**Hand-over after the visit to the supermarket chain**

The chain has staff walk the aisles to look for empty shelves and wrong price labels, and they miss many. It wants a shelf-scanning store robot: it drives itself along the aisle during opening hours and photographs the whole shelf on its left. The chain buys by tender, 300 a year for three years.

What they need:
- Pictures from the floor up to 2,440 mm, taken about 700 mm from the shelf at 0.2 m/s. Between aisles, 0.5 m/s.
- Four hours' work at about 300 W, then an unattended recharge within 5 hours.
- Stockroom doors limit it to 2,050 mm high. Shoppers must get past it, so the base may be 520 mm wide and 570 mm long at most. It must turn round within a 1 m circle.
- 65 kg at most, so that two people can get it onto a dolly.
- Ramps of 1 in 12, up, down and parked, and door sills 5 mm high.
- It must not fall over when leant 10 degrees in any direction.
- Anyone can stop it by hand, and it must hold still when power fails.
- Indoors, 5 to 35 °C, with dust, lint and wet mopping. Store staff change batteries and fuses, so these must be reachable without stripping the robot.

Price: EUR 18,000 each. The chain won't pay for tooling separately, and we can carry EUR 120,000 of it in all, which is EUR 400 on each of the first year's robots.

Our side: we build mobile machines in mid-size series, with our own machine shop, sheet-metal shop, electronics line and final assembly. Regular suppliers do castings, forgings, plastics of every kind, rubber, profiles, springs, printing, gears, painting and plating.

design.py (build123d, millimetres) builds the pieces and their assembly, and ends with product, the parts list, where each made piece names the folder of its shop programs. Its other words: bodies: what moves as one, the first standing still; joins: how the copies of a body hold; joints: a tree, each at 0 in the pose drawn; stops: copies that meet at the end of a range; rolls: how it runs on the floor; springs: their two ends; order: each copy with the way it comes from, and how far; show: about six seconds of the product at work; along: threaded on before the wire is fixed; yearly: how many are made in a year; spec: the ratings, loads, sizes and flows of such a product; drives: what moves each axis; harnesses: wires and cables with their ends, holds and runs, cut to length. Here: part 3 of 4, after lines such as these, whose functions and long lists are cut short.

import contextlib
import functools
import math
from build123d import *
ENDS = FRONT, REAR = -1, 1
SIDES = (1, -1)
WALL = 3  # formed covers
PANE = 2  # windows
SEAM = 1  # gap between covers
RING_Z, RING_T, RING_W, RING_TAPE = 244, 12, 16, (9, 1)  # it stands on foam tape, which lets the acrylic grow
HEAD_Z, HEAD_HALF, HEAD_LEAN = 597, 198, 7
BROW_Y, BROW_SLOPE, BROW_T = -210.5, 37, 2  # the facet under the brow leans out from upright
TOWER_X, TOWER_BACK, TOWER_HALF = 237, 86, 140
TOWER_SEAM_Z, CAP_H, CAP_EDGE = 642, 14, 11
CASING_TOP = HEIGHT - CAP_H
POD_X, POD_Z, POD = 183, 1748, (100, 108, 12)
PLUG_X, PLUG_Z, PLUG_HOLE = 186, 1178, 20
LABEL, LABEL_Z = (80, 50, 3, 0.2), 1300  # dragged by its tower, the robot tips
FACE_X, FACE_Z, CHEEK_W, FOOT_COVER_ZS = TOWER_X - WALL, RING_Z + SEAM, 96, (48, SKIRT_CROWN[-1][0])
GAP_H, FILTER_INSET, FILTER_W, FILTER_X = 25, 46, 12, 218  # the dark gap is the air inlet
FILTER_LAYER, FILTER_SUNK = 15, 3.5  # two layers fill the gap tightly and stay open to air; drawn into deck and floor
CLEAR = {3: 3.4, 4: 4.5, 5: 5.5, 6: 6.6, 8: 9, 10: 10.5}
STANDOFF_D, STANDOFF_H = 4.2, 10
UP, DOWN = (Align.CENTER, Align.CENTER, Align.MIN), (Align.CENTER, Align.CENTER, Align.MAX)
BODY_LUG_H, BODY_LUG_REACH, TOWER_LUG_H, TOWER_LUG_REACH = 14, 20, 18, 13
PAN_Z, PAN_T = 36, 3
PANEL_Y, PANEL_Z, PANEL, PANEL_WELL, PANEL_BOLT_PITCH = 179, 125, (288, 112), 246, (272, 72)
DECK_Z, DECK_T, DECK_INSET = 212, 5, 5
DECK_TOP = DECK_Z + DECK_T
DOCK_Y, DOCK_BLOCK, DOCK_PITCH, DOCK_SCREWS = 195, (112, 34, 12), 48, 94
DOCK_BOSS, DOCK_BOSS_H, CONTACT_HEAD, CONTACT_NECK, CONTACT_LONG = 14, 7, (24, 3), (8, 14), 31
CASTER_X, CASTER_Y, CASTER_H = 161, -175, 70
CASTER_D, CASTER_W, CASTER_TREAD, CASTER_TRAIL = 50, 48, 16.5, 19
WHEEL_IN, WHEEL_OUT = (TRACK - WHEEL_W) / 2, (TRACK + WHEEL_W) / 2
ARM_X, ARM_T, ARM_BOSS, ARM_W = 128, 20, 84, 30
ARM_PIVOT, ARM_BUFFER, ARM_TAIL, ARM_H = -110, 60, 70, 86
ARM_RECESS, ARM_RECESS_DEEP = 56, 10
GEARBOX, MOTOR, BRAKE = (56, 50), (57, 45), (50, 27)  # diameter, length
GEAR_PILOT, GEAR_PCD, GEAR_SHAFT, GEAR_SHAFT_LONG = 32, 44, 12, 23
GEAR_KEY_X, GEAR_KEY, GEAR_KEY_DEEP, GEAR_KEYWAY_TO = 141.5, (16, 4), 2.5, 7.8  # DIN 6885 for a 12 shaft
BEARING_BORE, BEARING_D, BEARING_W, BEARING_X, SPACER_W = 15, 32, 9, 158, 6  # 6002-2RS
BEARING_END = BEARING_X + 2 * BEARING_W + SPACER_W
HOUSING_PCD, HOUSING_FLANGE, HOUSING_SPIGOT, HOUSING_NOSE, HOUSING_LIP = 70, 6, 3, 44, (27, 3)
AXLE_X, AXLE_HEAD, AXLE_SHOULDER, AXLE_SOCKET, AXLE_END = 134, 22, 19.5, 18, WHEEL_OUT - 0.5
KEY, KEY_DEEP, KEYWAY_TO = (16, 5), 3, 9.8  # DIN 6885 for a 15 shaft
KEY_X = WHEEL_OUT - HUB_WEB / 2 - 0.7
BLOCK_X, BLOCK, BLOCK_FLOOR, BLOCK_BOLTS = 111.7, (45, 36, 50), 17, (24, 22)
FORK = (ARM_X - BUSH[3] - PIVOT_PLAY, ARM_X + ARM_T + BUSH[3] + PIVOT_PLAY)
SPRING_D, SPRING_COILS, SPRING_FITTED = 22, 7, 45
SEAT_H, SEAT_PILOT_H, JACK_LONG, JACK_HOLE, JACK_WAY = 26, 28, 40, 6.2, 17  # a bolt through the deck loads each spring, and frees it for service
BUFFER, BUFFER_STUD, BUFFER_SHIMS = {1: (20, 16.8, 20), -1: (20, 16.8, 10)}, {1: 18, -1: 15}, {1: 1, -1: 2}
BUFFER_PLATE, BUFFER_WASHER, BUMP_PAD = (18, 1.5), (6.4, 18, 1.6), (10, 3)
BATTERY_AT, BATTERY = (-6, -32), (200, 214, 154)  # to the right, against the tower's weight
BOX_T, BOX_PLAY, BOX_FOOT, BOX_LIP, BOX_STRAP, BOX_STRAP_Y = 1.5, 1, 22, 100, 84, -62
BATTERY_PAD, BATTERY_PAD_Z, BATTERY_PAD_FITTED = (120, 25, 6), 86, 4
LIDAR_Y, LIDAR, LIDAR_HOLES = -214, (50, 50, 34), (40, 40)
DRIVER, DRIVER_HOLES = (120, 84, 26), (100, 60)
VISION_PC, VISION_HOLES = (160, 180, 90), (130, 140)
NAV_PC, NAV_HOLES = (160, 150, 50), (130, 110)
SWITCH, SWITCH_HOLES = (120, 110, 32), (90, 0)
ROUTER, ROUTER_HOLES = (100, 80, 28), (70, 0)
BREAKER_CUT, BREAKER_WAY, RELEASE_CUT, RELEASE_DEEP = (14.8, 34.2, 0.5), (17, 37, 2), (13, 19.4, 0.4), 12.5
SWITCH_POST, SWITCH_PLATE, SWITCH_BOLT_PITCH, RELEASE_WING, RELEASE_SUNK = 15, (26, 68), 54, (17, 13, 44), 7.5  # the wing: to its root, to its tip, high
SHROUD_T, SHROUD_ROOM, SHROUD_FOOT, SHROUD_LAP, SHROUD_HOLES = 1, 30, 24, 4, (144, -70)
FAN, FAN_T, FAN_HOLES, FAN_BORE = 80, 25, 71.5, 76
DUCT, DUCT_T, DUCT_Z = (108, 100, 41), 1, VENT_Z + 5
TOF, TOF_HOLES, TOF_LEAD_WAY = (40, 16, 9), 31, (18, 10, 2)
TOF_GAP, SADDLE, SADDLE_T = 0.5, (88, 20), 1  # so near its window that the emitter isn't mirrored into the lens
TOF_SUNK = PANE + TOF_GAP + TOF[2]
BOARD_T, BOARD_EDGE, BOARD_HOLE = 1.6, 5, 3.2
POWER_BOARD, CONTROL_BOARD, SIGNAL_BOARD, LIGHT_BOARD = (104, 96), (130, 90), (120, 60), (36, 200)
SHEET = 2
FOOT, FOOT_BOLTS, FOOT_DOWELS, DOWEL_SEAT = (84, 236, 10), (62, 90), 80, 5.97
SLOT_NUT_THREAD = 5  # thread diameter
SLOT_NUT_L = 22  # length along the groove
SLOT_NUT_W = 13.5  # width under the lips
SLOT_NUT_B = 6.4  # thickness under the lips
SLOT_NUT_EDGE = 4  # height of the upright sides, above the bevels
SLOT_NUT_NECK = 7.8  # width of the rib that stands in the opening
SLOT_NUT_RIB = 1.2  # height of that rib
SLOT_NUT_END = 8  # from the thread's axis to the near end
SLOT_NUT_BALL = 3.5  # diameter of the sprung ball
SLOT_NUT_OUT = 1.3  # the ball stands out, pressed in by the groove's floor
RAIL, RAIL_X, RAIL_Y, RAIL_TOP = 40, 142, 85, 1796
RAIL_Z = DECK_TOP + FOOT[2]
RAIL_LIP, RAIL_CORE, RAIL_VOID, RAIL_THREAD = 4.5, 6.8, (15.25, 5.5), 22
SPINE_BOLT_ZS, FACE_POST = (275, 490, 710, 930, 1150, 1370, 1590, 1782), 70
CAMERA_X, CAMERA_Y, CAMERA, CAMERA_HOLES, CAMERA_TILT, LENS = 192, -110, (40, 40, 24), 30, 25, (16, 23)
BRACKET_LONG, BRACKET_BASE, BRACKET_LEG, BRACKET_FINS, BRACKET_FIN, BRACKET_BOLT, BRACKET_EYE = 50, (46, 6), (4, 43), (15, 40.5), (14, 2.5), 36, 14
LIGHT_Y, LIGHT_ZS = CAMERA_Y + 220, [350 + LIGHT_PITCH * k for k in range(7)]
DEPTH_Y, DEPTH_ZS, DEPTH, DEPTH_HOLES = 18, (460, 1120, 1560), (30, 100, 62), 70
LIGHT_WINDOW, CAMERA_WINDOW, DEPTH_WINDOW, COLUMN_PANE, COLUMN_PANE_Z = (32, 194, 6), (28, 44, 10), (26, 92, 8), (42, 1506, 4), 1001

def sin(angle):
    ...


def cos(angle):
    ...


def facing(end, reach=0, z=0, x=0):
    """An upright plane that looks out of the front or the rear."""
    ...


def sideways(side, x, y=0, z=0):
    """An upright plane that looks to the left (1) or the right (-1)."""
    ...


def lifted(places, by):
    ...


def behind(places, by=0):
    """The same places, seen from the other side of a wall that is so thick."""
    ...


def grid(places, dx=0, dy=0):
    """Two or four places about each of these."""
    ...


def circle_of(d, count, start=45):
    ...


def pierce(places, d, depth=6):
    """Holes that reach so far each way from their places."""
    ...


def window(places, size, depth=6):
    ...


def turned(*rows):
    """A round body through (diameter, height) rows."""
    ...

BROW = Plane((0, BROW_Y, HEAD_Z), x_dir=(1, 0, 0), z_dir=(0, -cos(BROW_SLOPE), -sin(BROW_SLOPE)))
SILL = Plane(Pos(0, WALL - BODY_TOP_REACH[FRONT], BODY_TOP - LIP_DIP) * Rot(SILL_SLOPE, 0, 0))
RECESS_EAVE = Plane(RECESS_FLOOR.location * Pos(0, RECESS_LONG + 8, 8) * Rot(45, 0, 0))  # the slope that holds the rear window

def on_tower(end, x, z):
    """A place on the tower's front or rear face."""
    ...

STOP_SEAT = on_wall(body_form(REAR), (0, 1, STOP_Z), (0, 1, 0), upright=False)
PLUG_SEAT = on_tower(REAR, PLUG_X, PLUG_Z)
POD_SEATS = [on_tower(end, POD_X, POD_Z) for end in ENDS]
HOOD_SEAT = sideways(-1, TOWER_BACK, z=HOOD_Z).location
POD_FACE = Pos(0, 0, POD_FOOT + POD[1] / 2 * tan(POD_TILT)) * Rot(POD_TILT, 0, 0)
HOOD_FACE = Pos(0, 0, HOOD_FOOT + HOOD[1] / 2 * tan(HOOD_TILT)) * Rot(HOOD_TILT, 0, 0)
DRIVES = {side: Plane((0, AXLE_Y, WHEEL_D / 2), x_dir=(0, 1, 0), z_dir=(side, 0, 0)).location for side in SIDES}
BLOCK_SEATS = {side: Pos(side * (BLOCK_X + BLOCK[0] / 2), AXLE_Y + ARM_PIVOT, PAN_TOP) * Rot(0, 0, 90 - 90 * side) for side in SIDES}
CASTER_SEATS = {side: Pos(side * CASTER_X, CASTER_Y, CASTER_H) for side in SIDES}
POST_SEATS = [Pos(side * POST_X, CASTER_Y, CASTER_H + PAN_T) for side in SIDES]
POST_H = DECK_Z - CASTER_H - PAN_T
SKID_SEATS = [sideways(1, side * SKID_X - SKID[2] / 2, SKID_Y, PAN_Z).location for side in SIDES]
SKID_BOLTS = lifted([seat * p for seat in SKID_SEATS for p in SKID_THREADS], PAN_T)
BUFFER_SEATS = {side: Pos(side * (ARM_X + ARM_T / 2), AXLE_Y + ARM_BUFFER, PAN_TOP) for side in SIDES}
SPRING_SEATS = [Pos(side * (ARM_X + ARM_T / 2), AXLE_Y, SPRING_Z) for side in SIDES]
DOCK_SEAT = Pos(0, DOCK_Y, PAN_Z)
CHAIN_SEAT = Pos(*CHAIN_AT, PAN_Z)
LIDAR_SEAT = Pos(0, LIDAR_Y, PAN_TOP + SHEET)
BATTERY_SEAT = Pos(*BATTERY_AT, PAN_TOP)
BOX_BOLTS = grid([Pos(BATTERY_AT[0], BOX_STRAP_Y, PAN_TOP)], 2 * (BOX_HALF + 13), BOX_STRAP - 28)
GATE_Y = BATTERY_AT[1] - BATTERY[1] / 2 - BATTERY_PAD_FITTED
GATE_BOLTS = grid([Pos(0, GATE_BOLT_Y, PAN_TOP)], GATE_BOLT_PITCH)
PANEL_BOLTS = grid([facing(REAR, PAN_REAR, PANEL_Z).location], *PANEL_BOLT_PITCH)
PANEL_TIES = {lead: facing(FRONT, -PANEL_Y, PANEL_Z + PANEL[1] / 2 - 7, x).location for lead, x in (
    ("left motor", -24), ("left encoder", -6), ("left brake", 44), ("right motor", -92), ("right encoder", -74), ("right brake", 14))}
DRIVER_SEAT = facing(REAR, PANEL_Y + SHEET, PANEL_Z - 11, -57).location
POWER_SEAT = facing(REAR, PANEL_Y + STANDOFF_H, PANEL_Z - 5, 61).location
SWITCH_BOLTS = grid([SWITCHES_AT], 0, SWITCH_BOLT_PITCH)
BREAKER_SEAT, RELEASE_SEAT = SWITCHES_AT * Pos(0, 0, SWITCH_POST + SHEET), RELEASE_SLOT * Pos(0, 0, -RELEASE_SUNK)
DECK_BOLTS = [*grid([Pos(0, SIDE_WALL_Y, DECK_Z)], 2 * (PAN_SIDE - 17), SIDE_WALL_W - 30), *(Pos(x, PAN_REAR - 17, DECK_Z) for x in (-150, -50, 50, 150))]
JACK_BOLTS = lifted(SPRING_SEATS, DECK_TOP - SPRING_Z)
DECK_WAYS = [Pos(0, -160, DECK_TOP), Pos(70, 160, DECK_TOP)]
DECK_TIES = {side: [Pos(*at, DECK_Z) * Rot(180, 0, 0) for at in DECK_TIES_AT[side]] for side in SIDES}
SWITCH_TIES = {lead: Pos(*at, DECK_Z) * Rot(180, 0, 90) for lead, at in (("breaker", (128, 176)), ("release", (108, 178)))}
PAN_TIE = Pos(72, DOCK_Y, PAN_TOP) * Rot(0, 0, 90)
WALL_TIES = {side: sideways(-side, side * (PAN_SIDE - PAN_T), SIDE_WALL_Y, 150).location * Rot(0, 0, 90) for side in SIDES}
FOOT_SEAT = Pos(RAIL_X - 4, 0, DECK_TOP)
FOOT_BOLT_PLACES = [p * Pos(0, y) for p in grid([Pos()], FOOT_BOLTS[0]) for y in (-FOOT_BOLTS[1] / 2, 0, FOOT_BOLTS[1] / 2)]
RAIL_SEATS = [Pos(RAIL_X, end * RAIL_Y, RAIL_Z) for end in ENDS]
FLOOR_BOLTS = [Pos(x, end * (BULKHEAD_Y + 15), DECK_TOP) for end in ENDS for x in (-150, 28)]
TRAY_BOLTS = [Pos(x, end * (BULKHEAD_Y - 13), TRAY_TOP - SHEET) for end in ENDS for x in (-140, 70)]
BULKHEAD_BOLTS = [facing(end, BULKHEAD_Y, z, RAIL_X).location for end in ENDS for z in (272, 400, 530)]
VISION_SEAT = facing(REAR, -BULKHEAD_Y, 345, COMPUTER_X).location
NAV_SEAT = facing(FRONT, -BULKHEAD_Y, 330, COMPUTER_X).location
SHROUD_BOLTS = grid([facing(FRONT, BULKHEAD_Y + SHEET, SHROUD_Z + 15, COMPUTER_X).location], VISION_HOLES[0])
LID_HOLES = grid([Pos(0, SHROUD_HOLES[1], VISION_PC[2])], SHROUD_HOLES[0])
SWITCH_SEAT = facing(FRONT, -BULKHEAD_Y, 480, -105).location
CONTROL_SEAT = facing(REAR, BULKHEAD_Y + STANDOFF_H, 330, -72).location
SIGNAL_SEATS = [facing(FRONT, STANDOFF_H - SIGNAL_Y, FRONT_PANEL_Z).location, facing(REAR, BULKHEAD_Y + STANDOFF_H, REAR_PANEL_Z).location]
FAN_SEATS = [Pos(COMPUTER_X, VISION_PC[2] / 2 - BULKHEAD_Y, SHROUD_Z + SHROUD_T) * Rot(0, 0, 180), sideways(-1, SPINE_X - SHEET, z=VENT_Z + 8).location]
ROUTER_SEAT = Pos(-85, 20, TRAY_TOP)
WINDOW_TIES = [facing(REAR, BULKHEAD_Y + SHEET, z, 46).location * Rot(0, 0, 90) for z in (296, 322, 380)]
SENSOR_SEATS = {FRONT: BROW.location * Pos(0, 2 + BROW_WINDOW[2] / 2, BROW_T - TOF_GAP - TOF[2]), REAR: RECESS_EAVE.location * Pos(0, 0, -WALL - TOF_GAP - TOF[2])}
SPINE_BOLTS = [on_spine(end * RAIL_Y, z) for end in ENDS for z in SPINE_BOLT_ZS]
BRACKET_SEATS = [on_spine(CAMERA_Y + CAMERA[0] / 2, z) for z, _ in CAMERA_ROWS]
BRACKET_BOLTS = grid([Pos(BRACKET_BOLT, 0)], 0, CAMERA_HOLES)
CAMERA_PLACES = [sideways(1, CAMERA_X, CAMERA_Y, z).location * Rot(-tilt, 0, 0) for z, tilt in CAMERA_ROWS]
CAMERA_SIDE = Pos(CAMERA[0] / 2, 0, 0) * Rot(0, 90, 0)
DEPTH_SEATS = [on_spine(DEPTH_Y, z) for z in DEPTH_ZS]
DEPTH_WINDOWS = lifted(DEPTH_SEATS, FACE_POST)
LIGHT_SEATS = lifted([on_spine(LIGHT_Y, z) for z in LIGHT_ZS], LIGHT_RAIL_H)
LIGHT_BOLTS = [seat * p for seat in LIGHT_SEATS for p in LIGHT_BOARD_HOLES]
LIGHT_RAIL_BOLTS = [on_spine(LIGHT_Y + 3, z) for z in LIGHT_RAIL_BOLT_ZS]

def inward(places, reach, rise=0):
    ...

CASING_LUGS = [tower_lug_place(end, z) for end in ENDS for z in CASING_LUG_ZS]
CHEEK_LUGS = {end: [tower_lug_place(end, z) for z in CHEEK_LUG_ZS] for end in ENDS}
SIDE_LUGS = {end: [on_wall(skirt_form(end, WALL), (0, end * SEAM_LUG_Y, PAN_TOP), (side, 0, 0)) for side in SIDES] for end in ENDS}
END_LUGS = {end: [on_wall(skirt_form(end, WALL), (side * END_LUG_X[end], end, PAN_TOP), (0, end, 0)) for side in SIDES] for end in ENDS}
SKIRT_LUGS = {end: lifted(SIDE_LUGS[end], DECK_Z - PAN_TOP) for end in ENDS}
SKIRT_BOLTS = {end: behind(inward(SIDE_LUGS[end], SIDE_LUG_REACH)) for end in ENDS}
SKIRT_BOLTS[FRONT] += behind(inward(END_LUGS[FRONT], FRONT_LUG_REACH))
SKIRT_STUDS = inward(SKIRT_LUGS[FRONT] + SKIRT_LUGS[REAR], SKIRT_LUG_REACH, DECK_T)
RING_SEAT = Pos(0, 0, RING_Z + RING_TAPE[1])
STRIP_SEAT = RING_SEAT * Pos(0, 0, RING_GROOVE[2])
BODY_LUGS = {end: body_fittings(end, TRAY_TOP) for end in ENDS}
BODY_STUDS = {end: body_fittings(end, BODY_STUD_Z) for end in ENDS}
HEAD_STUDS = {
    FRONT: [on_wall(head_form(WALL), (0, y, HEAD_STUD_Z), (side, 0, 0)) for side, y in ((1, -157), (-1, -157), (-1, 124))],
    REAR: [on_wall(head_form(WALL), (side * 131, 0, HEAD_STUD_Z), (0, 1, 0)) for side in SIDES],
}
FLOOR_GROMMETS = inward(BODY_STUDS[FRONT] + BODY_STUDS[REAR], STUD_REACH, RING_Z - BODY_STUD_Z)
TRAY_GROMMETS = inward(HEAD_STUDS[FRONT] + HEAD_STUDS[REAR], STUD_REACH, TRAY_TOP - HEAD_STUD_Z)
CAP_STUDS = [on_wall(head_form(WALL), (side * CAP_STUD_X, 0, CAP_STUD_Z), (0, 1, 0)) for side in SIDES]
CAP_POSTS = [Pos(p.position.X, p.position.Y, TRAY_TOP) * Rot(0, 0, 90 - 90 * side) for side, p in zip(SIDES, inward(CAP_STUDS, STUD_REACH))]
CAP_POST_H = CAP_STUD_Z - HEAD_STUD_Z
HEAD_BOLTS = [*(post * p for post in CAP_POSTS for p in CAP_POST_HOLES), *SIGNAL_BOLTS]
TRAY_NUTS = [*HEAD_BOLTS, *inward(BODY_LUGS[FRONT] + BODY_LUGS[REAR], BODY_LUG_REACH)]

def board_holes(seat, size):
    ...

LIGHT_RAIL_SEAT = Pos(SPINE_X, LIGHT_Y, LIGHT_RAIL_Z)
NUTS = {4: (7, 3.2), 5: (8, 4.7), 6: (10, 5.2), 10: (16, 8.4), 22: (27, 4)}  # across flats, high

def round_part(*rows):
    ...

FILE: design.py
def make_slot_nut():
    low = SLOT_NUT_W / 2 - (SLOT_NUT_B - SLOT_NUT_EDGE)  # half the width of the underside, between 45 degree bevels
    with BuildPart() as nut:
        with BuildSketch(Plane.YZ.offset(-SLOT_NUT_END)):
            with BuildLine():
                Polyline((-SLOT_NUT_W / 2, 0), (-SLOT_NUT_W / 2, -SLOT_NUT_EDGE), (-low, -SLOT_NUT_B), (low, -SLOT_NUT_B), (SLOT_NUT_W / 2, -SLOT_NUT_EDGE), (SLOT_NUT_W / 2, 0),
                         (SLOT_NUT_NECK / 2, 0), (SLOT_NUT_NECK / 2, SLOT_NUT_RIB), (-SLOT_NUT_NECK / 2, SLOT_NUT_RIB), (-SLOT_NUT_NECK / 2, 0), close=True)
            make_face()
        extrude(amount=SLOT_NUT_L)
        with Locations((SLOT_NUT_L - SLOT_NUT_END - SLOT_NUT_BALL / 2 - 0.6, 0, SLOT_NUT_BALL / 2 - SLOT_NUT_B - SLOT_NUT_OUT)):
            Sphere(SLOT_NUT_BALL / 2)  # the sprung ball, which presses on the groove's floor
        Cylinder(SLOT_NUT_THREAD / 2, 4 * SLOT_NUT_B, mode=Mode.SUBTRACT)
    return nut.part


def make_hex_post(long, thread):
    with BuildPart() as post:
        with BuildSketch():
            RegularPolygon(4, 6, major_radius=False, rotation=30)
        extrude(amount=long)
        Cylinder(2.5, thread, align=DOWN)
        pierce([Pos(0, 0, long)], 5, 10)
    return post.part


# ---------------------------------------------------------------- Bought units


def make_gearbox():
    with BuildPart() as box:
        Cylinder(GEARBOX[0] / 2, GEARBOX[1], align=DOWN)
        Cylinder(GEAR_PILOT / 2 - 0.02, 4, align=UP)
        pierce(circle_of(GEAR_PCD, 4), 5, 10)
        pierce([Pos()], GEAR_SHAFT + 0.1, 10)
    return box.part


def make_motor():
    with BuildPart() as motor:
        Cylinder(MOTOR[0] / 2, MOTOR[1], align=DOWN)
        chamfer(motor.edges(), 1)
    return motor.part


def make_brake_and_encoder():
    with BuildPart() as cap:
        Cylinder(BRAKE[0] / 2, BRAKE[1], align=DOWN)
        fillet(cap.edges().sort_by(Axis.Z)[0], 3)
        with Locations((0, BRAKE[0] / 2, -BRAKE[1] / 2)):
            Box(30, 10, 14)  # outlet of the three leads
    return cap.part


def make_gear_shaft():
    with BuildPart() as shaft:
        turned((0, -10), (GEAR_SHAFT - 0.02, -10), (GEAR_SHAFT - 0.02, GEAR_SHAFT_LONG - 0.5), (GEAR_SHAFT - 1, GEAR_SHAFT_LONG), (0, GEAR_SHAFT_LONG))
        with BuildSketch(facing(REAR, GEAR_SHAFT / 2 - GEAR_KEY_DEEP, GEAR_KEY_X - ARM_X)):
            SlotOverall(*GEAR_KEY, rotation=90)
        extrude(amount=GEAR_KEY[1], mode=Mode.SUBTRACT)
    return shaft.part


CASTER_AXLE = Pos(0, CASTER_TRAIL, CASTER_D / 2 - CASTER_H) * Rot(0, 90, 0)
CASTER_WEB = CASTER_W - 2 * CASTER_TREAD


def make_caster_stem():
    with BuildPart() as stem:
        turned((0, -30), (8, -30), (8, -9), (26, -9), (26, -4), (10, -4), (10, 15), (0, 15))
        with BuildSketch():
            RegularPolygon(9.5, 6, major_radius=False)
        extrude(amount=-4)
    return stem.part


def make_caster_hood():
    with BuildPart() as hood:
        with Locations(CASTER_AXLE):
            Cylinder(CASTER_D / 2 - 3, CASTER_WEB - 0.4)
            Cylinder(4, CASTER_W)
        with Locations((0, 0, -9.1)):
            Cylinder(CASTER_WEB / 2 - 0.3, 40, align=DOWN)
            Cylinder(13, 9, align=DOWN)
        pierce([Pos()], 8.1, 30.1)
    return hood.part


def make_caster_wheel():
    return round_part((8.1, 0), (CASTER_D - 4, 0), (CASTER_D, 2), (CASTER_D, CASTER_TREAD - 3), (CASTER_D - 6, CASTER_TREAD), (CASTER_D - 14, CASTER_TREAD), (CASTER_D - 16, CASTER_TREAD - 3),
                      (16, CASTER_TREAD - 3), (14, CASTER_TREAD), (8.1, CASTER_TREAD))


def make_static_chain():
    with BuildPart() as chain:
        with BuildSketch():
            with Locations((0, 4)):
                SlotOverall(19, 10, rotation=90)
            Circle(CLEAR[5] / 2, mode=Mode.SUBTRACT)
        extrude(amount=-1)
        with Locations((0, 10.5, 0)):
            Cylinder(0.8, PAN_Z - 3, align=DOWN)
        with Locations(*[(0, 10.5, 2.5 - PAN_Z + 5.6 * k) for k in range(6)]):
            Sphere(2.25)
    return chain.part


def case(size, holes, d=4, edge=3):
    """A unit's case, with tapped holes in its back."""
    with BuildSketch(mode=Mode.PRIVATE) as outline:
        RectangleRounded(*size[:2], edge)
    extrude(outline.sketch, amount=size[2])
    pierce(grid([Pos()], *holes), d, 8 if d > 3 else 6)


SOCKET_SIZES = {"RJ45": (12, 9), "USB-A": (13, 5.5), "SMA": (6.4, 6.4), "M8 4": (8, 8), "M12 8": (12, 12), "Micro-Fit 2x1": (7.2, 4.2), "Micro-Fit 2x2": (7.2, 7.2),
                "Mini-Fit 2x1": (10, 6), "Mini-Fit 2x2": (10, 10), "Mega-Fit 2x1": (13, 7.6), "JST PH 5": (12, 5), "JST PH 8": (18, 5), "SB50": (36, 16.5)}


def on_end(size, y, z):
    """A place on the +x end of a case."""
    return Pos(size[0] / 2, y, z) * Rot(0, 90, 0)


# Sockets of the bought units: kind and place on the case
SOCKETS = {
    "Battery": {"out": ("SB50", Pos(60, -BATTERY[1] / 2, 111) * Rot(90, 0, 0)), "can": ("M8 4", Pos(-60, -BATTERY[1] / 2, 111) * Rot(90, 0, 0))},
    "Lidar": {"lan": ("M12 8", Rot(0, 0, 180) * on_end(LIDAR, 0, 18))},
    "Motor controller": {name: (kind, Pos(x, y, DRIVER[2])) for name, kind, x, y in (
        ("power", "Mega-Fit 2x1", -36, -29), ("can", "Micro-Fit 2x2", -52, 33), ("battery", "JST PH 5", 0, 22),
        ("motor1", "Mini-Fit 2x2", -26, -6), ("sense1", "JST PH 8", -46, 14), ("motor-1", "Mini-Fit 2x2", 44, -6), ("sense-1", "JST PH 8", 24, 14))},
    "Vision computer": {name: (kind, Rot(0, 0, 180) * on_end(VISION_PC, -y, z)) for name, kind, y, z in (
        *((f"coax{k}", "SMA", -72 + 20 * (k // 2), 54 - 24 * (k % 2)) for k in range(10)), ("power", "Mini-Fit 2x1", 30, 60), ("lan", "RJ45", 72, 45))},
    "Navigation computer": {name: (kind, on_end(NAV_PC, y, z)) for name, kind, y, z in (
        ("tof0", "USB-A", -64, 38), ("tof1", "USB-A", -50, 38), ("tof2", "USB-A", -36, 38), ("power", "Micro-Fit 2x1", -4, 20), ("usb", "USB-A", 12, 14), ("lan", "RJ45", 34, 14), ("tof3", "USB-A", 50, 38), ("tof4", "USB-A", 64, 38))},
    "Network switch": {**{f"lan{k}": ("RJ45", on_end(SWITCH, -22 + 21 * k, 16)) for k in range(4)}, "power": ("Micro-Fit 2x1", on_end(SWITCH, -44, 24))},
    "Router": {"lan": ("RJ45", on_end(ROUTER, 10, 15)), "power": ("Micro-Fit 2x1", Pos(0, ROUTER[1] / 2, 18) * Rot(-90, 0, 0))},
}


def sockets(unit):
    for kind, place in SOCKETS[unit].values():
        if kind == "SMA":
            pierce([place], SOCKET_SIZES[kind][0], 4)
        elif kind in ("M8 4", "M12 8"):
            pierce([place], SOCKET_SIZES[kind][0], 2.5)
        else:
            window([place], (*SOCKET_SIZES[kind], 0.5), 2.5)


def fins(size, count, deep):
    """Grooves in the lid of a finned case."""
    pitch = (size[0] - 30) / count
    with Locations((0, 0, size[2])), GridLocations(pitch, 0, count, 1):
        Box(pitch - 2.5, size[1], 2 * deep, mode=Mode.SUBTRACT)


def make_battery():
    with BuildPart() as battery:
        Box(*BATTERY, align=UP)
        fillet(battery.edges().filter_by(Axis.Z), 8)
        sockets("Battery")
    return battery.part


def make_motor_controller():
    with BuildPart() as unit:
        case(DRIVER, DRIVER_HOLES)
        sockets("Motor controller")
    return unit.part


def make_vision_computer():
    with BuildPart() as unit:
        case(VISION_PC, VISION_HOLES)
        fins(VISION_PC, 13, 20)
        pierce(LID_HOLES, 4, 8)
        sockets("Vision computer")
    return unit.part


def make_navigation_computer():
    with BuildPart() as unit:
        case(NAV_PC, NAV_HOLES)
        fins(NAV_PC, 13, 10)
        sockets("Navigation computer")
    return unit.part


def make_network_switch():
    with BuildPart() as unit:
        case(SWITCH, SWITCH_HOLES)
        sockets("Network switch")
    return unit.part


def make_router():
    with BuildPart() as unit:
        case(ROUTER, ROUTER_HOLES)
        sockets("Router")
        with Locations(*grid([Pos(-35, 0, ROUTER[2])], 0, 56)):
            Cone(5, 3.5, 110, align=UP)  # wireless LAN and cellular aerials
    return unit.part


def make_lidar():
    with BuildPart() as lidar:
        case(LIDAR, LIDAR_HOLES, 3)
        turned((0, LIDAR[2]), (46, LIDAR[2]), (42, 62), (36, 70), (0, 70))
        sockets("Lidar")
    return lidar.part


TOF_SOCKET = Rot(180, 0, 0)


def make_tof_sensor():
    with BuildPart() as sensor:
        case(TOF, (TOF_HOLES,), 3, 2)
        pierce([Pos(-6, 0, TOF[2])], 9, 1)  # lens
        window([Pos(7, 0, TOF[2])], (7, 7, 1), 0.6)  # emitter
        window([TOF_SOCKET], (7, 4.5, 0.5), 2.5)
    return sensor.part


DEPTH_SOCKET = Pos(0, -DEPTH[1] / 2, 14) * Rot(90, 0, 0)


def make_depth_sensor():
    with BuildPart() as sensor:
        case(DEPTH, (0, DEPTH_HOLES), edge=6)
        pierce([Pos(0, y, DEPTH[2]) for y in (-32, 0, 32)], 14, 1.5)
        pierce([DEPTH_SOCKET], SOCKET_SIZES["SMA"][0], 4)
    return sensor.part


def make_camera():
    with BuildPart() as camera:
        Box(*CAMERA)
        with Locations((0, 0, CAMERA[2] / 2)):
            Cylinder(LENS[0] / 2, LENS[1], align=UP)  # M12 x 0.5 lens
        pierce([Pos(0, 0, CAMERA[2] / 2 + LENS[1])], LENS[0] - 4, 1)
        pierce(grid([CAMERA_SIDE], 0, CAMERA_HOLES), 3)
        pierce([CAMERA_SIDE], SOCKET_SIZES["SMA"][0], 4)
    return camera.part


FAN_FLANGE, FAN_HUB, FAN_STRUT = 4, 35, 3
FAN_LEAD = Pos(0, 0.2 - FAN / 2, FAN_T / 2) * Rot(90, 0, 0)


def make_fan_frame():
    """It draws from its seat, and the air leaves over the motor's struts."""
    with BuildPart() as frame:
        with BuildSketch(Plane.XY, Plane.XY.offset(FAN_T - FAN_FLANGE)):
            RectangleRounded(FAN, FAN, 3.5)
        extrude(amount=FAN_FLANGE)
        Cylinder(FAN / 2 - 0.2, FAN_T, align=UP)
        pierce([Pos()], FAN_BORE, FAN_T)
        with Locations((0, 0, FAN_T - FAN_STRUT)):
            Cylinder(FAN_HUB / 2, FAN_STRUT, align=UP)
            with PolarLocations(0, 2, angular_range=180):
                Box(FAN_BORE + 1, 4, FAN_STRUT, align=UP)
        pierce(grid([Pos()], FAN_HOLES, FAN_HOLES), 4.3, FAN_T)
    return frame.part


def make_fan_rotor():
    with BuildPart() as rotor:
        with Locations((0, 0, 1)):
            Cylinder(FAN_HUB / 2, FAN_T - FAN_STRUT - 1, align=UP)
        with Locations((0, 0, FAN_T / 2 - 1)), PolarLocations(25, 7):
            Box(21, 20, 1.2, rotation=(45, 0, 0))
    return rotor.part


BREAKER_TABS = grid([Pos(0, 0, -26)], 0, 16)


def make_breaker():
    with BuildPart() as breaker:
        with BuildSketch():
            RectangleRounded(BREAKER_CUT[0] - 0.1, BREAKER_CUT[1] - 0.1, 0.6)
        extrude(amount=-26)
        Box(18, 37, 2, align=UP)
        with Locations((0, 0, 4)):
            Box(11, 21, 8, rotation=(12, 0, 0))  # rocker
        with Locations((0, 0, -SHEET - 0.05)):
            Box(6, BREAKER_CUT[1] + 1, 2, align=DOWN)  # barbs
        with Locations(*BREAKER_TABS):
            Box(6.3, 0.8, 8, align=DOWN)
    return breaker.part


RELEASE_TABS = {name: Pos(0, y, -RELEASE_DEEP) for name, y in (("common", 0), ("push", 7))}


def make_release_switch():
    with BuildPart() as switch:
        with BuildSketch():
            RectangleRounded(RELEASE_CUT[0] - 0.1, RELEASE_CUT[1] - 0.1, 0.5)
        extrude(amount=-RELEASE_DEEP)
        Box(15, 21, 2, align=UP)
        with Locations((0, 0, 1.5)):
            Box(10, 16.6, 5, rotation=(10, 0, 0))  # rocker
        with Locations((0, 0, -SHEET - 0.05)):
            Box(6, RELEASE_CUT[1] + 1, 2, align=DOWN)  # barbs
        with Locations(*RELEASE_TABS.values()):
            Box(4.8, 0.8, 7.5, align=DOWN)
    return switch.part


STOP_DEEP = 36


def make_stop_switch():
    with BuildPart() as switch:
        turned((0, -STOP_DEEP), (20, -STOP_DEEP), (20, -14), (22, -14), (22, 0), (32, 0), (32, 2), (28, 5), (15, 5), (15, 1), (0, 1))
        window([Pos(0, 0, -STOP_DEEP)], (12.5, 6, 0.5), 5)
    return switch.part


def make_stop_cap():
    return round_part((0, 1), (14.6, 1), (14.6, 6), (12, 7.5), (0, 8))


def make_hole_plug():
    return round_part((PLUG_HOLE - 2.4, 0), (PLUG_HOLE - 2.4, -8.7), (PLUG_HOLE - 0.8, -8.7), (PLUG_HOLE + 0.7, -WALL - 0.1), (PLUG_HOLE - 0.1, -WALL - 0.1), (PLUG_HOLE - 0.1, 0), (24, 0), (24, 0.6), (12, 1.4), (0, 1.6), (0, 0))


# ---------------------------------------------------------------- How it goes together

PLACES, BODIES, JOINS = {}, {"chassis": []}, []

ORDER = []
BENCHES = [ORDER]
ABOVE, LEFT, RIGHT = (0, 0, 1), (1, 0, 0), (-1, 0, 0)
HANDS, END_WORDS = {1: "left", -1: "right"}, {FRONT: "front", REAR: "rear"}
BUFFERS = {1: "Buffer", -1: "Droop buffer"}


def numbers(vector):
    return [round(v, 4) + 0 for v in vector]


def outward(place):
    return numbers(Plane(place).z_dir)


def copy_at(piece, place=Pos(), body="chassis"):
    PLACES.setdefault(piece, []).append(place)
    name = f"{piece}-{len(PLACES[piece])}"
    BODIES.setdefault(body, []).append(name)
    return name


def step(names, way, travel=40):
    """One step of the order; a list of moves is a path."""
    BENCHES[-1].append({"put": names, **({} if not BENCHES[-1] else {"path": way} if isinstance(way[0], (list, tuple)) else {"from": way, "travel": travel})})


def fit(piece, places=(Pos(),), way=None, travel=40, body="chassis", **joins):
    """Copies of a piece, each put in along its own z unless a way is given; joins are kind=copy."""
    names, ways = [], {}
    for place in places:
        names.append(copy_at(piece, place, body))
        ways.setdefault(tuple(way or outward(place)), []).append(names[-1])
    for one_way, some in ways.items():
        step(some, one_way, travel)
    JOINS.extend([name, other, kind] for kind, other in joins.items() for name in names)
    return names[0]


@contextlib.contextmanager
def group(name, way, travel=40):
    """What is built aside and then put in as one."""
    BENCHES.append([])
    yield
    steps = BENCHES.pop()
    BENCHES[-1].append({"group": name, "steps": steps})
    step(["@" + name], way, travel)


def clinch(d, places, t, sheet):
    fit(f"Clinch nut M{d}", behind(places, t), travel=10, press=sheet)


def mount_board(piece, seat, size, sheet):
    holes = board_holes(seat, size)
    fit("Clinch standoff", lifted(holes, -STANDOFF_H), outward(behind([seat])[0]), 14, press=sheet)
    fit(piece, [seat])
    fit("Button screw M3x6", lifted(holes, BOARD_T))


def mount_unit(piece, seat, holes, t):
    fit(piece, [seat])
    fit("Button screw M4x8", behind(grid([seat], *holes), t))


def mount_sensor(seat, t=PANE):
    fit("Time-of-flight sensor", [seat])
    fit("Button screw M3x6", behind(grid([seat], TOF_HOLES), t), travel=12)


def bond_sensor(end, cover):
    seat = SENSOR_SEATS[end]
    with group(f"{END_WORDS[end]} sensor", outward(*behind([seat])), 20):
        fit(f"{END_WORDS[end].capitalize()} sensor bracket", [seat], glue=cover)
        mount_sensor(seat, SADDLE_T)


def bolt_fan_flange(face, t):
    """Each flange is bolted by itself, with the nuts slipped in between the two."""
    for side in SIDES:
        holes = grid([face * Pos(side * FAN_HOLES / 2, 0)], 0, FAN_HOLES)
        fit("Lock nut M4", lifted(holes, FAN_FLANGE), numbers(Plane(face).x_dir * side), 15)
        fit("Button screw M4x12", behind(holes, t))


def mount_fan(seat, t):
    step([copy_at("Fan frame", seat), copy_at("Fan rotor", seat)], outward(seat))
    bolt_fan_flange(seat, t)


def build_caster(side):
    seat, hand = CASTER_SEATS[side], HANDS[side]
    wheels = lifted([seat * CASTER_AXLE, *behind([seat * CASTER_AXLE])], CASTER_WEB / 2)
    step([copy_at("Caster stem", seat), copy_at("Caster hood", seat, f"{hand} caster"), *[copy_at("Caster wheel", p, f"{hand} caster wheels") for p in wheels]], (0, 0, -1))
    fit("Lock nut M10", lifted([seat], PAN_T))


def build_drive(side):
    hand, out, back = HANDS[side], (side, 0, 0), (-side, 0, 0)
    arm, wheel = f"{hand} arm", f"{hand} wheel"

    def at(x, *places):
        return [DRIVES[side] * Pos(0, 0, x) * Rot(0, 0, 90 - 90 * side) * p for p in places or [Pos()]]

    pivot, spring = DRIVES[side] * Pos(ARM_PIVOT, 0, ARM_X), [SPRING_SEATS[SIDES.index(side)]]
    with group(f"{hand} drive", out, 240):
        plate = fit("Drive arm", lifted([DRIVES[side]], ARM_X), body=arm)
        fit("Pivot bush", [*lifted([pivot], ARM_T), *behind([pivot])], body=arm, press=plate)
        fit("Spring cup", spring, body=arm, press=plate)
        gearmotor = (("Gearbox", ARM_X, arm), ("Motor", ARM_X - GEARBOX[1], arm), ("Brake and encoder", ARM_X - GEARBOX[1] - MOTOR[1], arm), ("Gear shaft", ARM_X, wheel))
        with group(f"{hand} gearmotor", back):
            step([copy_at(piece, *at(x), body) for piece, x, body in gearmotor], back)
            fit("Gearbox key", at(GEAR_KEY_X, Pos(0, GEAR_SHAFT / 2 - GEAR_KEY_DEEP) * Rot(-90, 0, 0)), body=wheel)
        fit("Cap screw M5x16", at(ARM_X + ARM_T - ARM_RECESS_DEEP, *circle_of(GEAR_PCD, 4)), body=arm)
        with group(f"{hand} spindle", out):
            fit("Bearing housing", at(ARM_X + ARM_T), body=arm)
            inner = []
            for x in (BEARING_END - BEARING_W, BEARING_X):
                if inner:
                    fit("Axle spacer", at(x + BEARING_W), back, body=wheel)
                outer = copy_at("Bearing outer ring", *at(x), arm)
                inner.append(copy_at("Bearing inner ring", *at(x), wheel))
                step([outer, inner[-1]], back, 45)
            fit("Circlip", at(BEARING_X - 1.25), back, body=arm)
            axle = fit("Axle", at(AXLE_X, Rot(0, 0, 90)), back, 70, wheel)
            JOINS.extend([ring, axle, "press"] for ring in inner)
        fit("Cap screw M5x16", at(ARM_X + ARM_T + HOUSING_FLANGE, *circle_of(HOUSING_PCD, 4)), body=arm)
        fit("Axle spacer", at(BEARING_END), body=wheel)
        fit("Wheel key", at(KEY_X, Pos(0, BEARING_BORE / 2 - KEY_DEEP) * Rot(-90, 0, 0)), body=wheel)
        with group(f"{hand} tyred hub", out):
            hub = fit("Wheel hub", at(WHEEL_IN, Rot(0, 0, 90)), body=wheel)
            fit("Tyre", at(WHEEL_IN, Rot(0, 0, 90)), body=wheel, overmould=hub)
        fit("Wheel washer", at(WHEEL_OUT), body=wheel)
        fit("Button screw M5x12", at(WHEEL_OUT + 1.5), body=wheel)
        fit("Pivot block", [BLOCK_SEATS[side]], (0, 0, -1))
        fit("Pivot screw", lifted([pivot], FORK[0] - ARM_X), travel=100)
    fit("Button screw M5x12", behind(grid([BLOCK_SEATS[side]], *BLOCK_BOLTS), PAN_T), travel=15)
    fit(f"{hand.capitalize()} spring", spring)
    with group(f"{hand} spring seat", ABOVE):
        seat = fit("Spring seat", lifted(spring, SPRING_FITTED))
        fit("Bump pad", lifted(spring, SPRING_FITTED - SEAT_PILOT_H), (0, 0, -1), glue=seat)


def build_base():
    pan = fit("Chassis pan")
    clinch(5, [*DECK_BOLTS, *BOX_BOLTS, *GATE_BOLTS, *PANEL_BOLTS, *SWITCH_BOLTS], PAN_T, pan)
    fit("Clinch stud", behind([CHAIN_SEAT], -PAN_T), ABOVE, press=pan)
    fit("Deck post", POST_SEATS)
    fit("Button screw M6x16", behind(POST_SEATS, PAN_T))
    fit("Skid", SKID_SEATS, (0, 0, -1), 8)
    fit("Button screw M6x16", SKID_BOLTS)
    fit("Switch post", SWITCH_BOLTS)
    with group("switches", (0, 1, 0), 60):
        plate = fit("Switch plate")
        fit("Breaker", [BREAKER_SEAT], snap=plate)
        fit("Release switch", [RELEASE_SEAT], snap=plate)
    fit("Button screw M5x8", lifted(SWITCH_BOLTS, SWITCH_POST + SHEET))
    for side, seat in BUFFER_SEATS.items():
        for k in range(BUFFER_SHIMS[side]):
            fit("Buffer washer", lifted([seat], k * BUFFER_WASHER[2]))
        step([copy_at(piece, *behind([seat], -BUFFER_SHIMS[side] * BUFFER_WASHER[2])) for piece in (BUFFERS[side], f"{BUFFERS[side]} stud")], ABOVE)
    fit("Lock nut M6", behind(BUFFER_SEATS.values(), PAN_T), travel=15)
    with group("dock", (0, 0, -1)):
        fit("Dock block", [DOCK_SEAT])
        studs = grid([DOCK_SEAT], DOCK_PITCH)
        fit("Dock contact", lifted(studs, -DOCK_BLOCK[2]), (0, 0, -1))
        fit("Nut M5", lifted(studs, DOCK_BOSS_H))
    fit("Tapping screw", lifted(grid([DOCK_SEAT], DOCK_SCREWS), PAN_T))
    fit("Lock nut M5", lifted(studs, DOCK_BOSS_H + NUTS[5][1] + 0.8))  # on the ring terminals
    fit("Static chain", [CHAIN_SEAT], (0, 0, -1))
    fit("Lock nut M5", behind([CHAIN_SEAT], 1))
    for side in SIDES:
        build_caster(side)
        build_drive(side)
    with group("electrics", (0, 1, 0), 80):
        mount_board("Power board", POWER_SEAT, POWER_BOARD, fit("Electrics panel"))
        mount_unit("Motor controller", DRIVER_SEAT, DRIVER_HOLES, SHEET)
    fit("Button screw M5x8", lifted(PANEL_BOLTS, SHEET))
    fit("Battery box", [BATTERY_SEAT], travel=200)
    fit("Button screw M5x8", lifted(BOX_BOLTS, BOX_T))
    with group("deck", ABOVE, 120):
        deck = fit("Deck")
        clinch(5, FLOOR_BOLTS, DECK_T, deck)
        clinch(6, [*(FOOT_SEAT * p for p in FOOT_BOLT_PLACES), *JACK_BOLTS], DECK_T, deck)
        fit("Clinch stud", behind(SKIRT_STUDS), ABOVE, press=deck)
        fit("Cable grommet", DECK_WAYS, snap=deck)
    fit("Button screw M5x12", lifted(DECK_BOLTS, DECK_T))
    fit("Button screw M6x16", lifted(POST_SEATS, POST_H + DECK_T))
    fit("Jack bolt", JACK_BOLTS, travel=JACK_LONG + 5)
    fit("Battery", [BATTERY_SEAT], (0, -1, 0), 340)
    with group("gate", ((0, 0, 4), (0, -130, 0))):
        gate = fit("Battery gate")
        fit("Battery pad", [facing(REAR, GATE_Y, BATTERY_PAD_Z).location], glue=gate)
        fit("Lidar", [LIDAR_SEAT])
        fit("Button screw M3x6", behind(grid([LIDAR_SEAT], *LIDAR_HOLES), SHEET))
    fit("Button screw M5x8", lifted(GATE_BOLTS, SHEET), travel=15)


def build_frame():
    with group("mast", ABOVE):
        foot = fit("Tower foot", [FOOT_SEAT])
        fit("Dowel", lifted(grid([FOOT_SEAT], 0, FOOT_DOWELS), -6), (0, 0, -1), press=foot)
        fit("Tower rail", RAIL_SEATS)
        fit("Cap screw M8x30", behind(RAIL_SEATS, FOOT[2]))
        fit("Slot nut", [p * Rot(0, 0, -90) for p in (*lifted(BULKHEAD_BOLTS, -RAIL_LIP), *lifted(SPINE_BOLTS, -SHEET - RAIL_LIP))], ABOVE, RAIL_TOP - RAIL_Z)
    fit("Cap screw M6x20", [FOOT_SEAT * p * Pos(0, 0, FOOT[2]) for p in FOOT_BOLT_PLACES])
    fit("Floor spacer", FLOOR_BOLTS)
    with group("filter", ABOVE, RAIL_TOP - DECK_Z):
        layer = fit("Filter band", [Pos(0, 0, DECK_TOP - FILTER_SUNK)])
        fit("Filter band", [Pos(0, 0, DECK_TOP - FILTER_SUNK + FILTER_LAYER)], glue=layer)
    with group("floor", ABOVE, RAIL_TOP - DECK_Z):
        floor = fit("Body floor")  # with its cable ties threaded and left open
        fit("Stud grommet", FLOOR_GROMMETS, snap=floor)
    for end in ENDS:
        with group(f"{END_WORDS[end]} bulkhead", (0, end, 0), 250):
            plate = fit("Front bulkhead" if end == FRONT else "Rear bulkhead")
            clinch(5, [p for p in TRAY_BOLTS if p.position.Y * end > 0], SHEET, plate)
            if end == FRONT:
                mount_unit("Vision computer", VISION_SEAT, VISION_HOLES, SHEET)
                with group("shroud", (0, 1, 0), 100):
                    clinch(4, SHROUD_BOLTS, SHEET + SHROUD_T, fit("Fan shroud"))
                    mount_fan(FAN_SEATS[0], SHROUD_T)
                fit("Button screw M4x8", [*SHROUD_BOLTS, *lifted([VISION_SEAT * p for p in LID_HOLES], SHROUD_T)])
            else:
                boards = (("Control board", CONTROL_SEAT, CONTROL_BOARD), ("Signal board", SIGNAL_SEATS[1], SIGNAL_BOARD))
                fit("Clinch standoff", [p for _, seat, size in boards for p in lifted(board_holes(seat, size), -STANDOFF_H)], (0, -1, 0), press=plate)
                mount_unit("Navigation computer", NAV_SEAT, NAV_HOLES, SHEET)
                mount_unit("Network switch", SWITCH_SEAT, SWITCH_HOLES, SHEET)
                for piece, seat, size in boards:
                    fit(piece, [seat])
                    fit("Button screw M3x6", lifted(board_holes(seat, size), BOARD_T))
        fit("Cap screw M5x40", [p for p in lifted(FLOOR_BOLTS, GAP_H + 2 * SHEET) if p.position.Y * end > 0], ((0, 0, 45), (0, end * 150, 0)))
    fit("Button screw M5x12", lifted(BULKHEAD_BOLTS, SHEET))
    with group("ring", ABOVE):
        ring = fit("Light ring", [RING_SEAT])
        fit("Ring strip", [STRIP_SEAT], glue=ring)
        JOINS.append([fit("Ring tape", [Pos(0, 0, RING_Z)], (0, 0, -1), glue=ring), floor, "glue"])
    with group("tray", ABOVE):
        tray = fit("Head tray")
        clinch(4, TRAY_NUTS, SHEET, tray)
        fit("Stud grommet", TRAY_GROMMETS, snap=tray)
        mount_unit("Router", ROUTER_SEAT, ROUTER_HOLES, SHEET)
    fit("Button screw M5x8", lifted(TRAY_BOLTS, SHEET))


def build_tower():
    with group("spine", ((0, 0, 2 * SHEET), (60, 0, 0))):
        fit("Spine")
        for end, word in END_WORDS.items():
            with group(f"{word} cheek", (0, end, 0)):
                cheek = fit("Tower cheek", lifted([on_tower(end, TOWER_X - CHEEK_W / 2, (FACE_Z + TOWER_SEAM_Z - SEAM) / 2)], -WALL))
                fit("Tower lug", CHEEK_LUGS[end], (0, -end, 0), glue=cheek)
            fit("Tapping screw", behind(inward(CHEEK_LUGS[end], TOWER_LUG_REACH), SHEET), travel=90)
        for k, (seat, place) in enumerate(zip(BRACKET_SEATS, CAMERA_PLACES)):
            with group(f"camera {k + 1}", LEFT):
                fit("Camera bracket", [seat])
                fit("Camera", [place], (0, -1, 0))
                fit("Button screw M3x8", lifted(grid([place * CAMERA_SIDE], 0, CAMERA_HOLES), BRACKET_LEG[0]))
        fit("Depth sensor", DEPTH_SEATS)
        fit("Light rail", [LIGHT_RAIL_SEAT], LEFT)
        fit("Button screw M4x8", behind([*(seat * p for seat in BRACKET_SEATS for p in BRACKET_BOLTS), *grid(DEPTH_SEATS, 0, DEPTH_HOLES), *LIGHT_RAIL_BOLTS], SHEET))
        mount_fan(FAN_SEATS[1], SHEET)
        fit("Fan duct", way=RIGHT)
        bolt_fan_flange(*behind(FAN_SEATS[1:], -FAN_T), DUCT_T)
        fit("Light board", LIGHT_SEATS)
        fit("Button screw M3x6", lifted(LIGHT_BOLTS, BOARD_T))
    fit("Face post", SPINE_BOLTS, travel=90)
    with group("casing", RIGHT, 170):
        casing = fit("Tower casing")
        fit("Tower lug", CASING_LUGS, LEFT, 110, glue=casing)
    fit("Hole plug", [PLUG_SEAT], snap=casing)
    fit("Tower label", [on_tower(end, POD_X, LABEL_Z) for end in ENDS], glue=casing)
    fit("Tapping screw", behind(inward(CASING_LUGS, TOWER_LUG_REACH), SHEET), travel=90)
    fit("Tower cap", [Pos(0, 0, CASING_TOP)], glue=casing)
    pods = [*(("Sensor pod", "Pod window", seat, POD_FACE) for seat in POD_SEATS), ("Sensor hood", "Hood window", HOOD_SEAT, HOOD_FACE)]
    for k, (piece, pane, seat, face) in enumerate(pods):
        with group(f"pod {k + 1}", outward(seat)):
            pod = fit(piece, [seat], glue=casing)
            mount_sensor(seat * face * Pos(0, 0, -TOF_SUNK))
            fit(pane, lifted([seat * face], -PANE), glue=pod)


def build_head_fittings():
    for hand, place in zip(HANDS.values(), CAP_POSTS):
        with group(f"{hand} cap post", ABOVE):
            post = fit("Cap post", [place])
            fit("Stud grommet", lifted([place], CAP_POST_H), snap=post)
    with group("front signal", ABOVE):
        mount_board("Signal board", SIGNAL_SEATS[0], SIGNAL_BOARD, fit("Signal bracket"))
    fit("Button screw M4x8", lifted(HEAD_BOLTS, SHEET), travel=15)


def build_covers():
    for end, word in reversed(END_WORDS.items()):
        with group(f"{word} shell", ((0, 0, 26), (0, end * 300, 0))):
            shell = fit(f"Body {word}")
            for piece, places in (("Body lug", BODY_LUGS[end]), ("Body stud", BODY_STUDS[end])):
                for place in places:
                    fit(piece, [place], numbers(-Plane(place).x_dir), glue=shell)
            if end == REAR:
                fit("Rear panel", way=(0, -end, 0), glue=shell)
                step([copy_at("Stop switch", STOP_SEAT), copy_at("Stop cap", STOP_SEAT)], outward(STOP_SEAT))
                fit("Stop nut", behind([STOP_SEAT], WALL + 0.04))
            else:
                fit("Chin window", [SILL.location], glue=fit("Brow sill", way=(0, -end, 0), glue=shell))
        fit("Button screw M4x20", inward(BODY_LUGS[end], BODY_LUG_REACH, BODY_LUG_H), travel=25)
    with group("head", ((0, 0, 240), (-450, 0, 0))):
        cover = fit("Head cover")
        fit("Front panel", way=(0, 1, 0), glue=cover)
        fit("Shoulder", way=(cos(HEAD_LEAN), 0, -sin(HEAD_LEAN)), glue=cover)
        brow = fit("Brow plate", [BROW.location], glue=cover)
        fit("Brow window", lifted([BROW.location], BROW_T), glue=brow)
        bond_sensor(FRONT, brow)
        for place in HEAD_STUDS[FRONT]:
            fit("Head stud", [place], numbers(-Plane(place).x_dir), glue=cover)
    with group("rear cap", ((0, 0, 30), (0, 150, 0))):
        cap = fit("Head cap")
        fit("Rear window", lifted([RECESS_EAVE.location], -WALL), glue=cap)
        bond_sensor(REAR, cap)
        for place in HEAD_STUDS[REAR] + CAP_STUDS:
            fit("Head stud", [place], numbers(-Plane(place).x_dir), glue=cap)
    with group("face", LEFT):
        face = fit("Tower face")
        fit("Column pane", [sideways(-1, FACE_X, end * (LIGHT_Y + 2), COLUMN_PANE_Z).location for end in ENDS], glue=face)
        fit("Depth pane", behind(DEPTH_WINDOWS), glue=face)
    fit("Button screw M5x12", lifted(SPINE_BOLTS, FACE_POST + WALL))


def build_skirt():
    # Either half comes off by itself, with every other cover on: a flat ratchet reaches its bolts from the floor.
    # Behind the front half are battery, its plug and lidar; behind the rear half fuses, plugs and wheels.
    for end, word in END_WORDS.items():
        with group(f"{word} skirt", (0, end, 0), 300):
            skirt = fit(f"Skirt {word}")
            for place in SKIRT_LUGS[end]:
                fit("Skirt lug", [place], numbers(-Plane(place).x_dir), glue=skirt)
            lugs = [fit(piece, [place], numbers(-Plane(place).x_dir), glue=skirt) for piece, places in (("Side lug", SIDE_LUGS[end]), (f"{word.capitalize()} lug", END_LUGS[end])) for place in places]
            for lug, place in zip(lugs, SKIRT_BOLTS[end]):
                fit("Insert", [place], press=lug)
            fit("Foot cover", [Pos(0, 0, sum(FOOT_COVER_ZS) / 2) * Rot(90 - 90 * end, 0, 0)], LEFT, glue=skirt)
            if end == FRONT:
                fit("Lidar bezel", way=(0, -end, 0), glue=skirt)
        fit("Skirt bolt", lifted(SKIRT_BOLTS[end], PAN_T), travel=15)


def copies(piece, shape):
    return [place * shape for place in PLACES[piece]]


for build in (build_base, build_frame, build_tower, build_head_fittings, build_covers, build_skirt):
    build()


# ---------------------------------------------------------------- Wiring
# Rails: all but +12V follow the pack, from 20 V when flat to 29.2 V on the dock
#   PACK    25.6 V, 20 A    battery with its own 30 A fuse, to the power board (Battery); 26 A while both motors peak
#   DOCK    29.2 V, 12 A    dock contacts, 15 A fuse and an ideal diode into PACK (Dock), so it charges while switched off
#   VBAT    25.6 V, 19 A    PACK behind the 25 A breaker (Breaker)
#   DRIVE   25.6 V, 10 A    20 A fuse and both 30 A stop relays, to the motor controller (Drive feed); 16 A peak
#   STOP    25.6 V, 0.7 A   VBAT behind a 2 A fuse, to the stop button (Riser) and the release switch (Release)
#   +24V    25.6 V, 9.2 A   15 A fuse, to the control board (Riser), and from its fuses: VISION 4.7 A, which is off on the dock
#           (Vision feed), NAV 1.4 A and AUX 1.3 A (Body feed, Head, Rear lights, Riser), LIGHTS 1.8 A (Lights)
#   +12V    12 V, 1 A       from AUX by the control board's converter, to fans, ring and chime (Body feed, Lights, Rear lights)
# Drivers and inputs
#   motors                  motor controller, 8 A peak a channel, with starts and stops ramped at 1 m/s2 and reversing held to 0.2 m/s (left and right motor)
#   Hall sensors, encoders  motor controller (left and right encoder), whose logic runs on AUX through a stop (Riser)
#   charge, pack's heat     the battery's gauge, on one CAN bus with motor controller and control board (Battery gauge, Riser)
#   stop button             two channels, each in the coil of one relay; the second also feeds the brakes (Riser)
#   relays, brakes          low-side switches on the control board, which open when its watchdog runs out (Riser, left and right brake)
#   restart                 the control board reads both channels and the voltage behind each relay. After a stop it keeps its switches
#                           open until it is reset; then it proves both relays, closes the first to precharge, and then the second
#   release switch          springs back, and only asks (Release). At a standstill on a level floor the control board then opens the brakes
#                           for 60 s, and shuts them above walking pace. Stop button, breaker and watchdog each shut them at any time
#   fans, lights, signals   low-side switches on the control board, which also carries the chime (Body feed, Lights, Head, Rear lights)
#   cameras, depth sensors  vision computer, powered over their coax (Tower data)
#   time-of-flight sensors  navigation computer's USB (Tower data, front and rear sensor)
#   lidar                   the switch's powered port (Lidar)

ALONG_X, ALONG_Y = LEFT, (0, 1, 0)
USB_CORES = [[net, str(pin), str(pin), colour, 0.2] for pin, (net, colour) in enumerate((("VBUS", "red"), ("USB_DM", "white"), ("USB_DP", "green"), ("GND", "black")), 1)]
CAN_CORES = [[net, str(pin), str(pin), colour, 0.05] for net, pin, colour in (("CANH", 2, "white"), ("GND", 3, "blue"), ("CANL", 4, "black"))]
OVER_PANEL = PANEL_Z + PANEL[1] / 2 + 7
# Free lengths of the motors' leads: to their ties on the panel, and on to their plugs
MOTOR_LEADS = {"left motor": (100, 125), "left encoder": (90, 100), "left brake": (95, 85), "right motor": (125, 125), "right encoder": (110, 100), "right brake": (100, 85)}


def end_at(copy, place, by="lead"):
    return {"on": copy, "by": by, "at": numbers(place.position), "out": outward(place), "row": numbers(Plane(place).x_dir)}


def end_on(piece, k, place, by="lead"):
    return end_at(f"{piece}-{k}", PLACES[piece][k - 1] * place, by)


def socket(piece, name):
    kind, place = SOCKETS[piece][name]
    return end_on(piece, 1, place, kind)


def sensor_plug(k):
    return end_on("Time-of-flight sensor", k, TOF_SOCKET, "JST GH 4")


def header(board, ref, k=1):
    return {"board": f"{board} board-{k}", "ref": ref}


def tie(copy, place, off, along=ABOVE):
    return {"tie": copy, "at": numbers((place * Pos(0, 0, off)).position), "along": along}


def window_tie(k, off):
    return tie("Rear bulkhead-1", WINDOW_TIES[k], off, ALONG_X)


def pair(plus, minus, start, pins, to, size, amps, colour="black"):
    return [[plus, f"{start}.{pins[0]}", f"{to}.1", f"{size} red", amps], [minus, f"{start}.{pins[1]}", f"{to}.2", f"{size} {colour}", amps]]


def patch_cable(name, after, start, end, way, kind="Cat6", d=5, holds=None, **more):
    return {"name": name, "after": after, "ends": {"a": start, "b": end}, "holds": holds or {}, "runs": [["a", *way, "b"]], "cables": [{"kind": kind, "d": d, "from": "a", "to": "b", **more}]}


def motor_leads(k, side):
    hand = HANDS[side]

    def over_the_panel(name, off):
        return {"panel": tie("Electrics panel-1", PANEL_TIES[f"{hand} {name}"], off)}

    def edge(name):
        return [PANEL_TIES[f"{hand} {name}"].position.X, PANEL_Y + 8, OVER_PANEL]

    def outlet(y):
        return end_on("Brake and encoder", k, Pos(side * y, BRAKE[0] / 2 + 5, -BRAKE[1] / 2) * Rot(-90, 0, 0))

    power = [(net, f"AWG18 flex {colour}", 4) for net, colour in (("U", "yellow"), ("V", "green"), ("W", "blue"))]
    sense = [(net, f"AWG28 flex {colour}", 0.05) for net, colour in (
        ("5V", "red"), ("0V", "black"), ("HALL_U", "yellow"), ("HALL_V", "green"), ("HALL_W", "blue"), ("ENC_A", "white"), ("ENC_B", "grey"), ("TEMP", "brown"))]
    keyed = {"keyed": "by the tie that holds each lead over its own socket"}
    for name, plug, y, wires, off in (("motor", "motor", 9, power, 2.8), ("encoder", "sense", 0, sense, 2.4)):
        loop, tail = MOTOR_LEADS[f"{hand} {name}"]
        yield {"name": f"{hand} {name}", "after": "@electrics", "holds": over_the_panel(name, off),
               "ends": {"motor": outlet(y), "controller": {**socket("Motor controller", f"{plug}{side}"), **keyed}},
               "runs": [{"via": ["motor", loop, "panel", tail, edge(name), "controller"], "cover": "braid"}],
               "wires": [[f"{net}{k}", f"motor.{pin}", f"controller.{pin}", size, amps] for pin, (net, size, amps) in enumerate(wires, 1)]}
    loop, tail = MOTOR_LEADS[f"{hand} brake"]
    yield {"name": f"{hand} brake", "after": "@electrics", "ends": {"board": header("Power", f"J{7 + k}"), "brake": outlet(-9)}, "holds": over_the_panel("brake", 1.5),
           "runs": [["brake", loop, "panel", tail, edge("brake"), "board"]], "wires": pair("BRAKE_FEED", "BRAKES", "board", (1, 2), "brake", "AWG24 flex", 0.3)}


def base_harnesses():
    rings = {name: {"on": f"Dock contact-{k}", "by": "ring M5", "at": numbers(p.position), "out": ALONG_X, "row": ABOVE}
             for k, (name, p) in enumerate(zip(("minus", "plus"), lifted(grid([DOCK_SEAT], DOCK_PITCH), DOCK_BOSS_H + NUTS[5][1])), 1)}
    yield {"name": "Dock", "after": "Tapping screw-2", "ends": {**rings, "board": {**header("Power", "J4"), "after": "@electrics"}}, "holds": {"pan": tie("Chassis pan-1", PAN_TIE, 3.5, ALONG_X)},
           "runs": [["minus", 100, [24, DOCK_Y - 16, 46], "pan"], ["plus", 40, "pan"], {"via": ["pan", 120, [100, 208, 60], [80, 228, 78], "board"], "cover": "braid"}],
           "wires": [["DOCK", "plus.1", "board.2", "AWG16 silicone red", 12], ["GND", "minus.1", "board.1", "AWG16 silicone black", 12]]}
    for k, side in enumerate(SIDES, 1):
        yield from motor_leads(k, side)
    yield {"name": "Drive feed", "after": "@electrics", "ends": {"board": header("Power", "J2"), "controller": socket("Motor controller", "power")},
           "runs": [["board", 67, "controller"]], "wires": pair("DRIVE", "GND", "board", (1, 2), "controller", "AWG14 silicone", 10)}
    yield {"name": "Breaker", "after": "@electrics",
           "ends": {"board": {**header("Power", "J6"), "keyed": "it has pins, and the battery's plug has sockets"},
                    **{name: end_on("Breaker", 1, p, "spade 6.3") for name, p in zip(("line", "load"), behind(BREAKER_TABS, 4))}},
           "holds": {"deck": tie("Deck-1", SWITCH_TIES["breaker"], 4.5, ALONG_X)}, "runs": [["board", 135, "deck"], ["deck", 105, "line"], ["deck", 85, "load"]],
           "wires": [["PACK", "board.2", "line.1", "AWG12 silicone red", 19], ["VBAT", "board.1", "load.1", "AWG12 silicone orange", 19]]}
    yield {"name": "Release", "after": "@electrics",
           "ends": {"board": header("Power", "J7"), **{name: {**end_on("Release switch", 1, *behind([p], 7.5), "solder"), "out": RIGHT, "row": ABOVE} for name, p in RELEASE_TABS.items()}},
           "holds": {"deck": tie("Deck-1", SWITCH_TIES["release"], 1.8, ALONG_X)}, "runs": [["board", 75, "deck"], *(["deck", length, name] for name, length in zip(RELEASE_TABS, (125, 120)))],
           "wires": [["STOP", "board.1", "common.1", "AWG22 orange", 0.01], ["RELEASE", "board.3", "push.1", "AWG22 white", 0.01]]}

    def over_the_arm(side, off):
        return {"wall": tie("Chassis pan-1", WALL_TIES[side], off, ALONG_Y), **{f"deck{k}": tie("Deck-1", place, off, ALONG_Y) for k, place in enumerate(DECK_TIES[side])}}

    yield {"name": "Battery", "after": "@gate", "ends": {"battery": socket("Battery", "out"), "board": header("Power", "J1")}, "holds": over_the_arm(1, 5),
           "runs": [{"via": ["battery", 315, [115, -228, 146], [180, -185, 146], "wall", 125, "deck0", 150, "deck1", 140, "board"], "cover": "braid"}],
           "wires": [["PACK", "battery.1", "board.2", "AWG12 silicone red", 20], ["GND", "battery.2", "board.1", "AWG12 silicone black", 20]]}
    yield patch_cable("Battery gauge", "@gate", socket("Battery", "can"), socket("Motor controller", "battery"), [295, [-120, -222, 148], [-180, -185, 148], "wall", 135, "deck0", 165, "deck1", 165],
                      "screened CAN cable", 4.5, over_the_arm(-1, 2.5), cores=CAN_CORES)
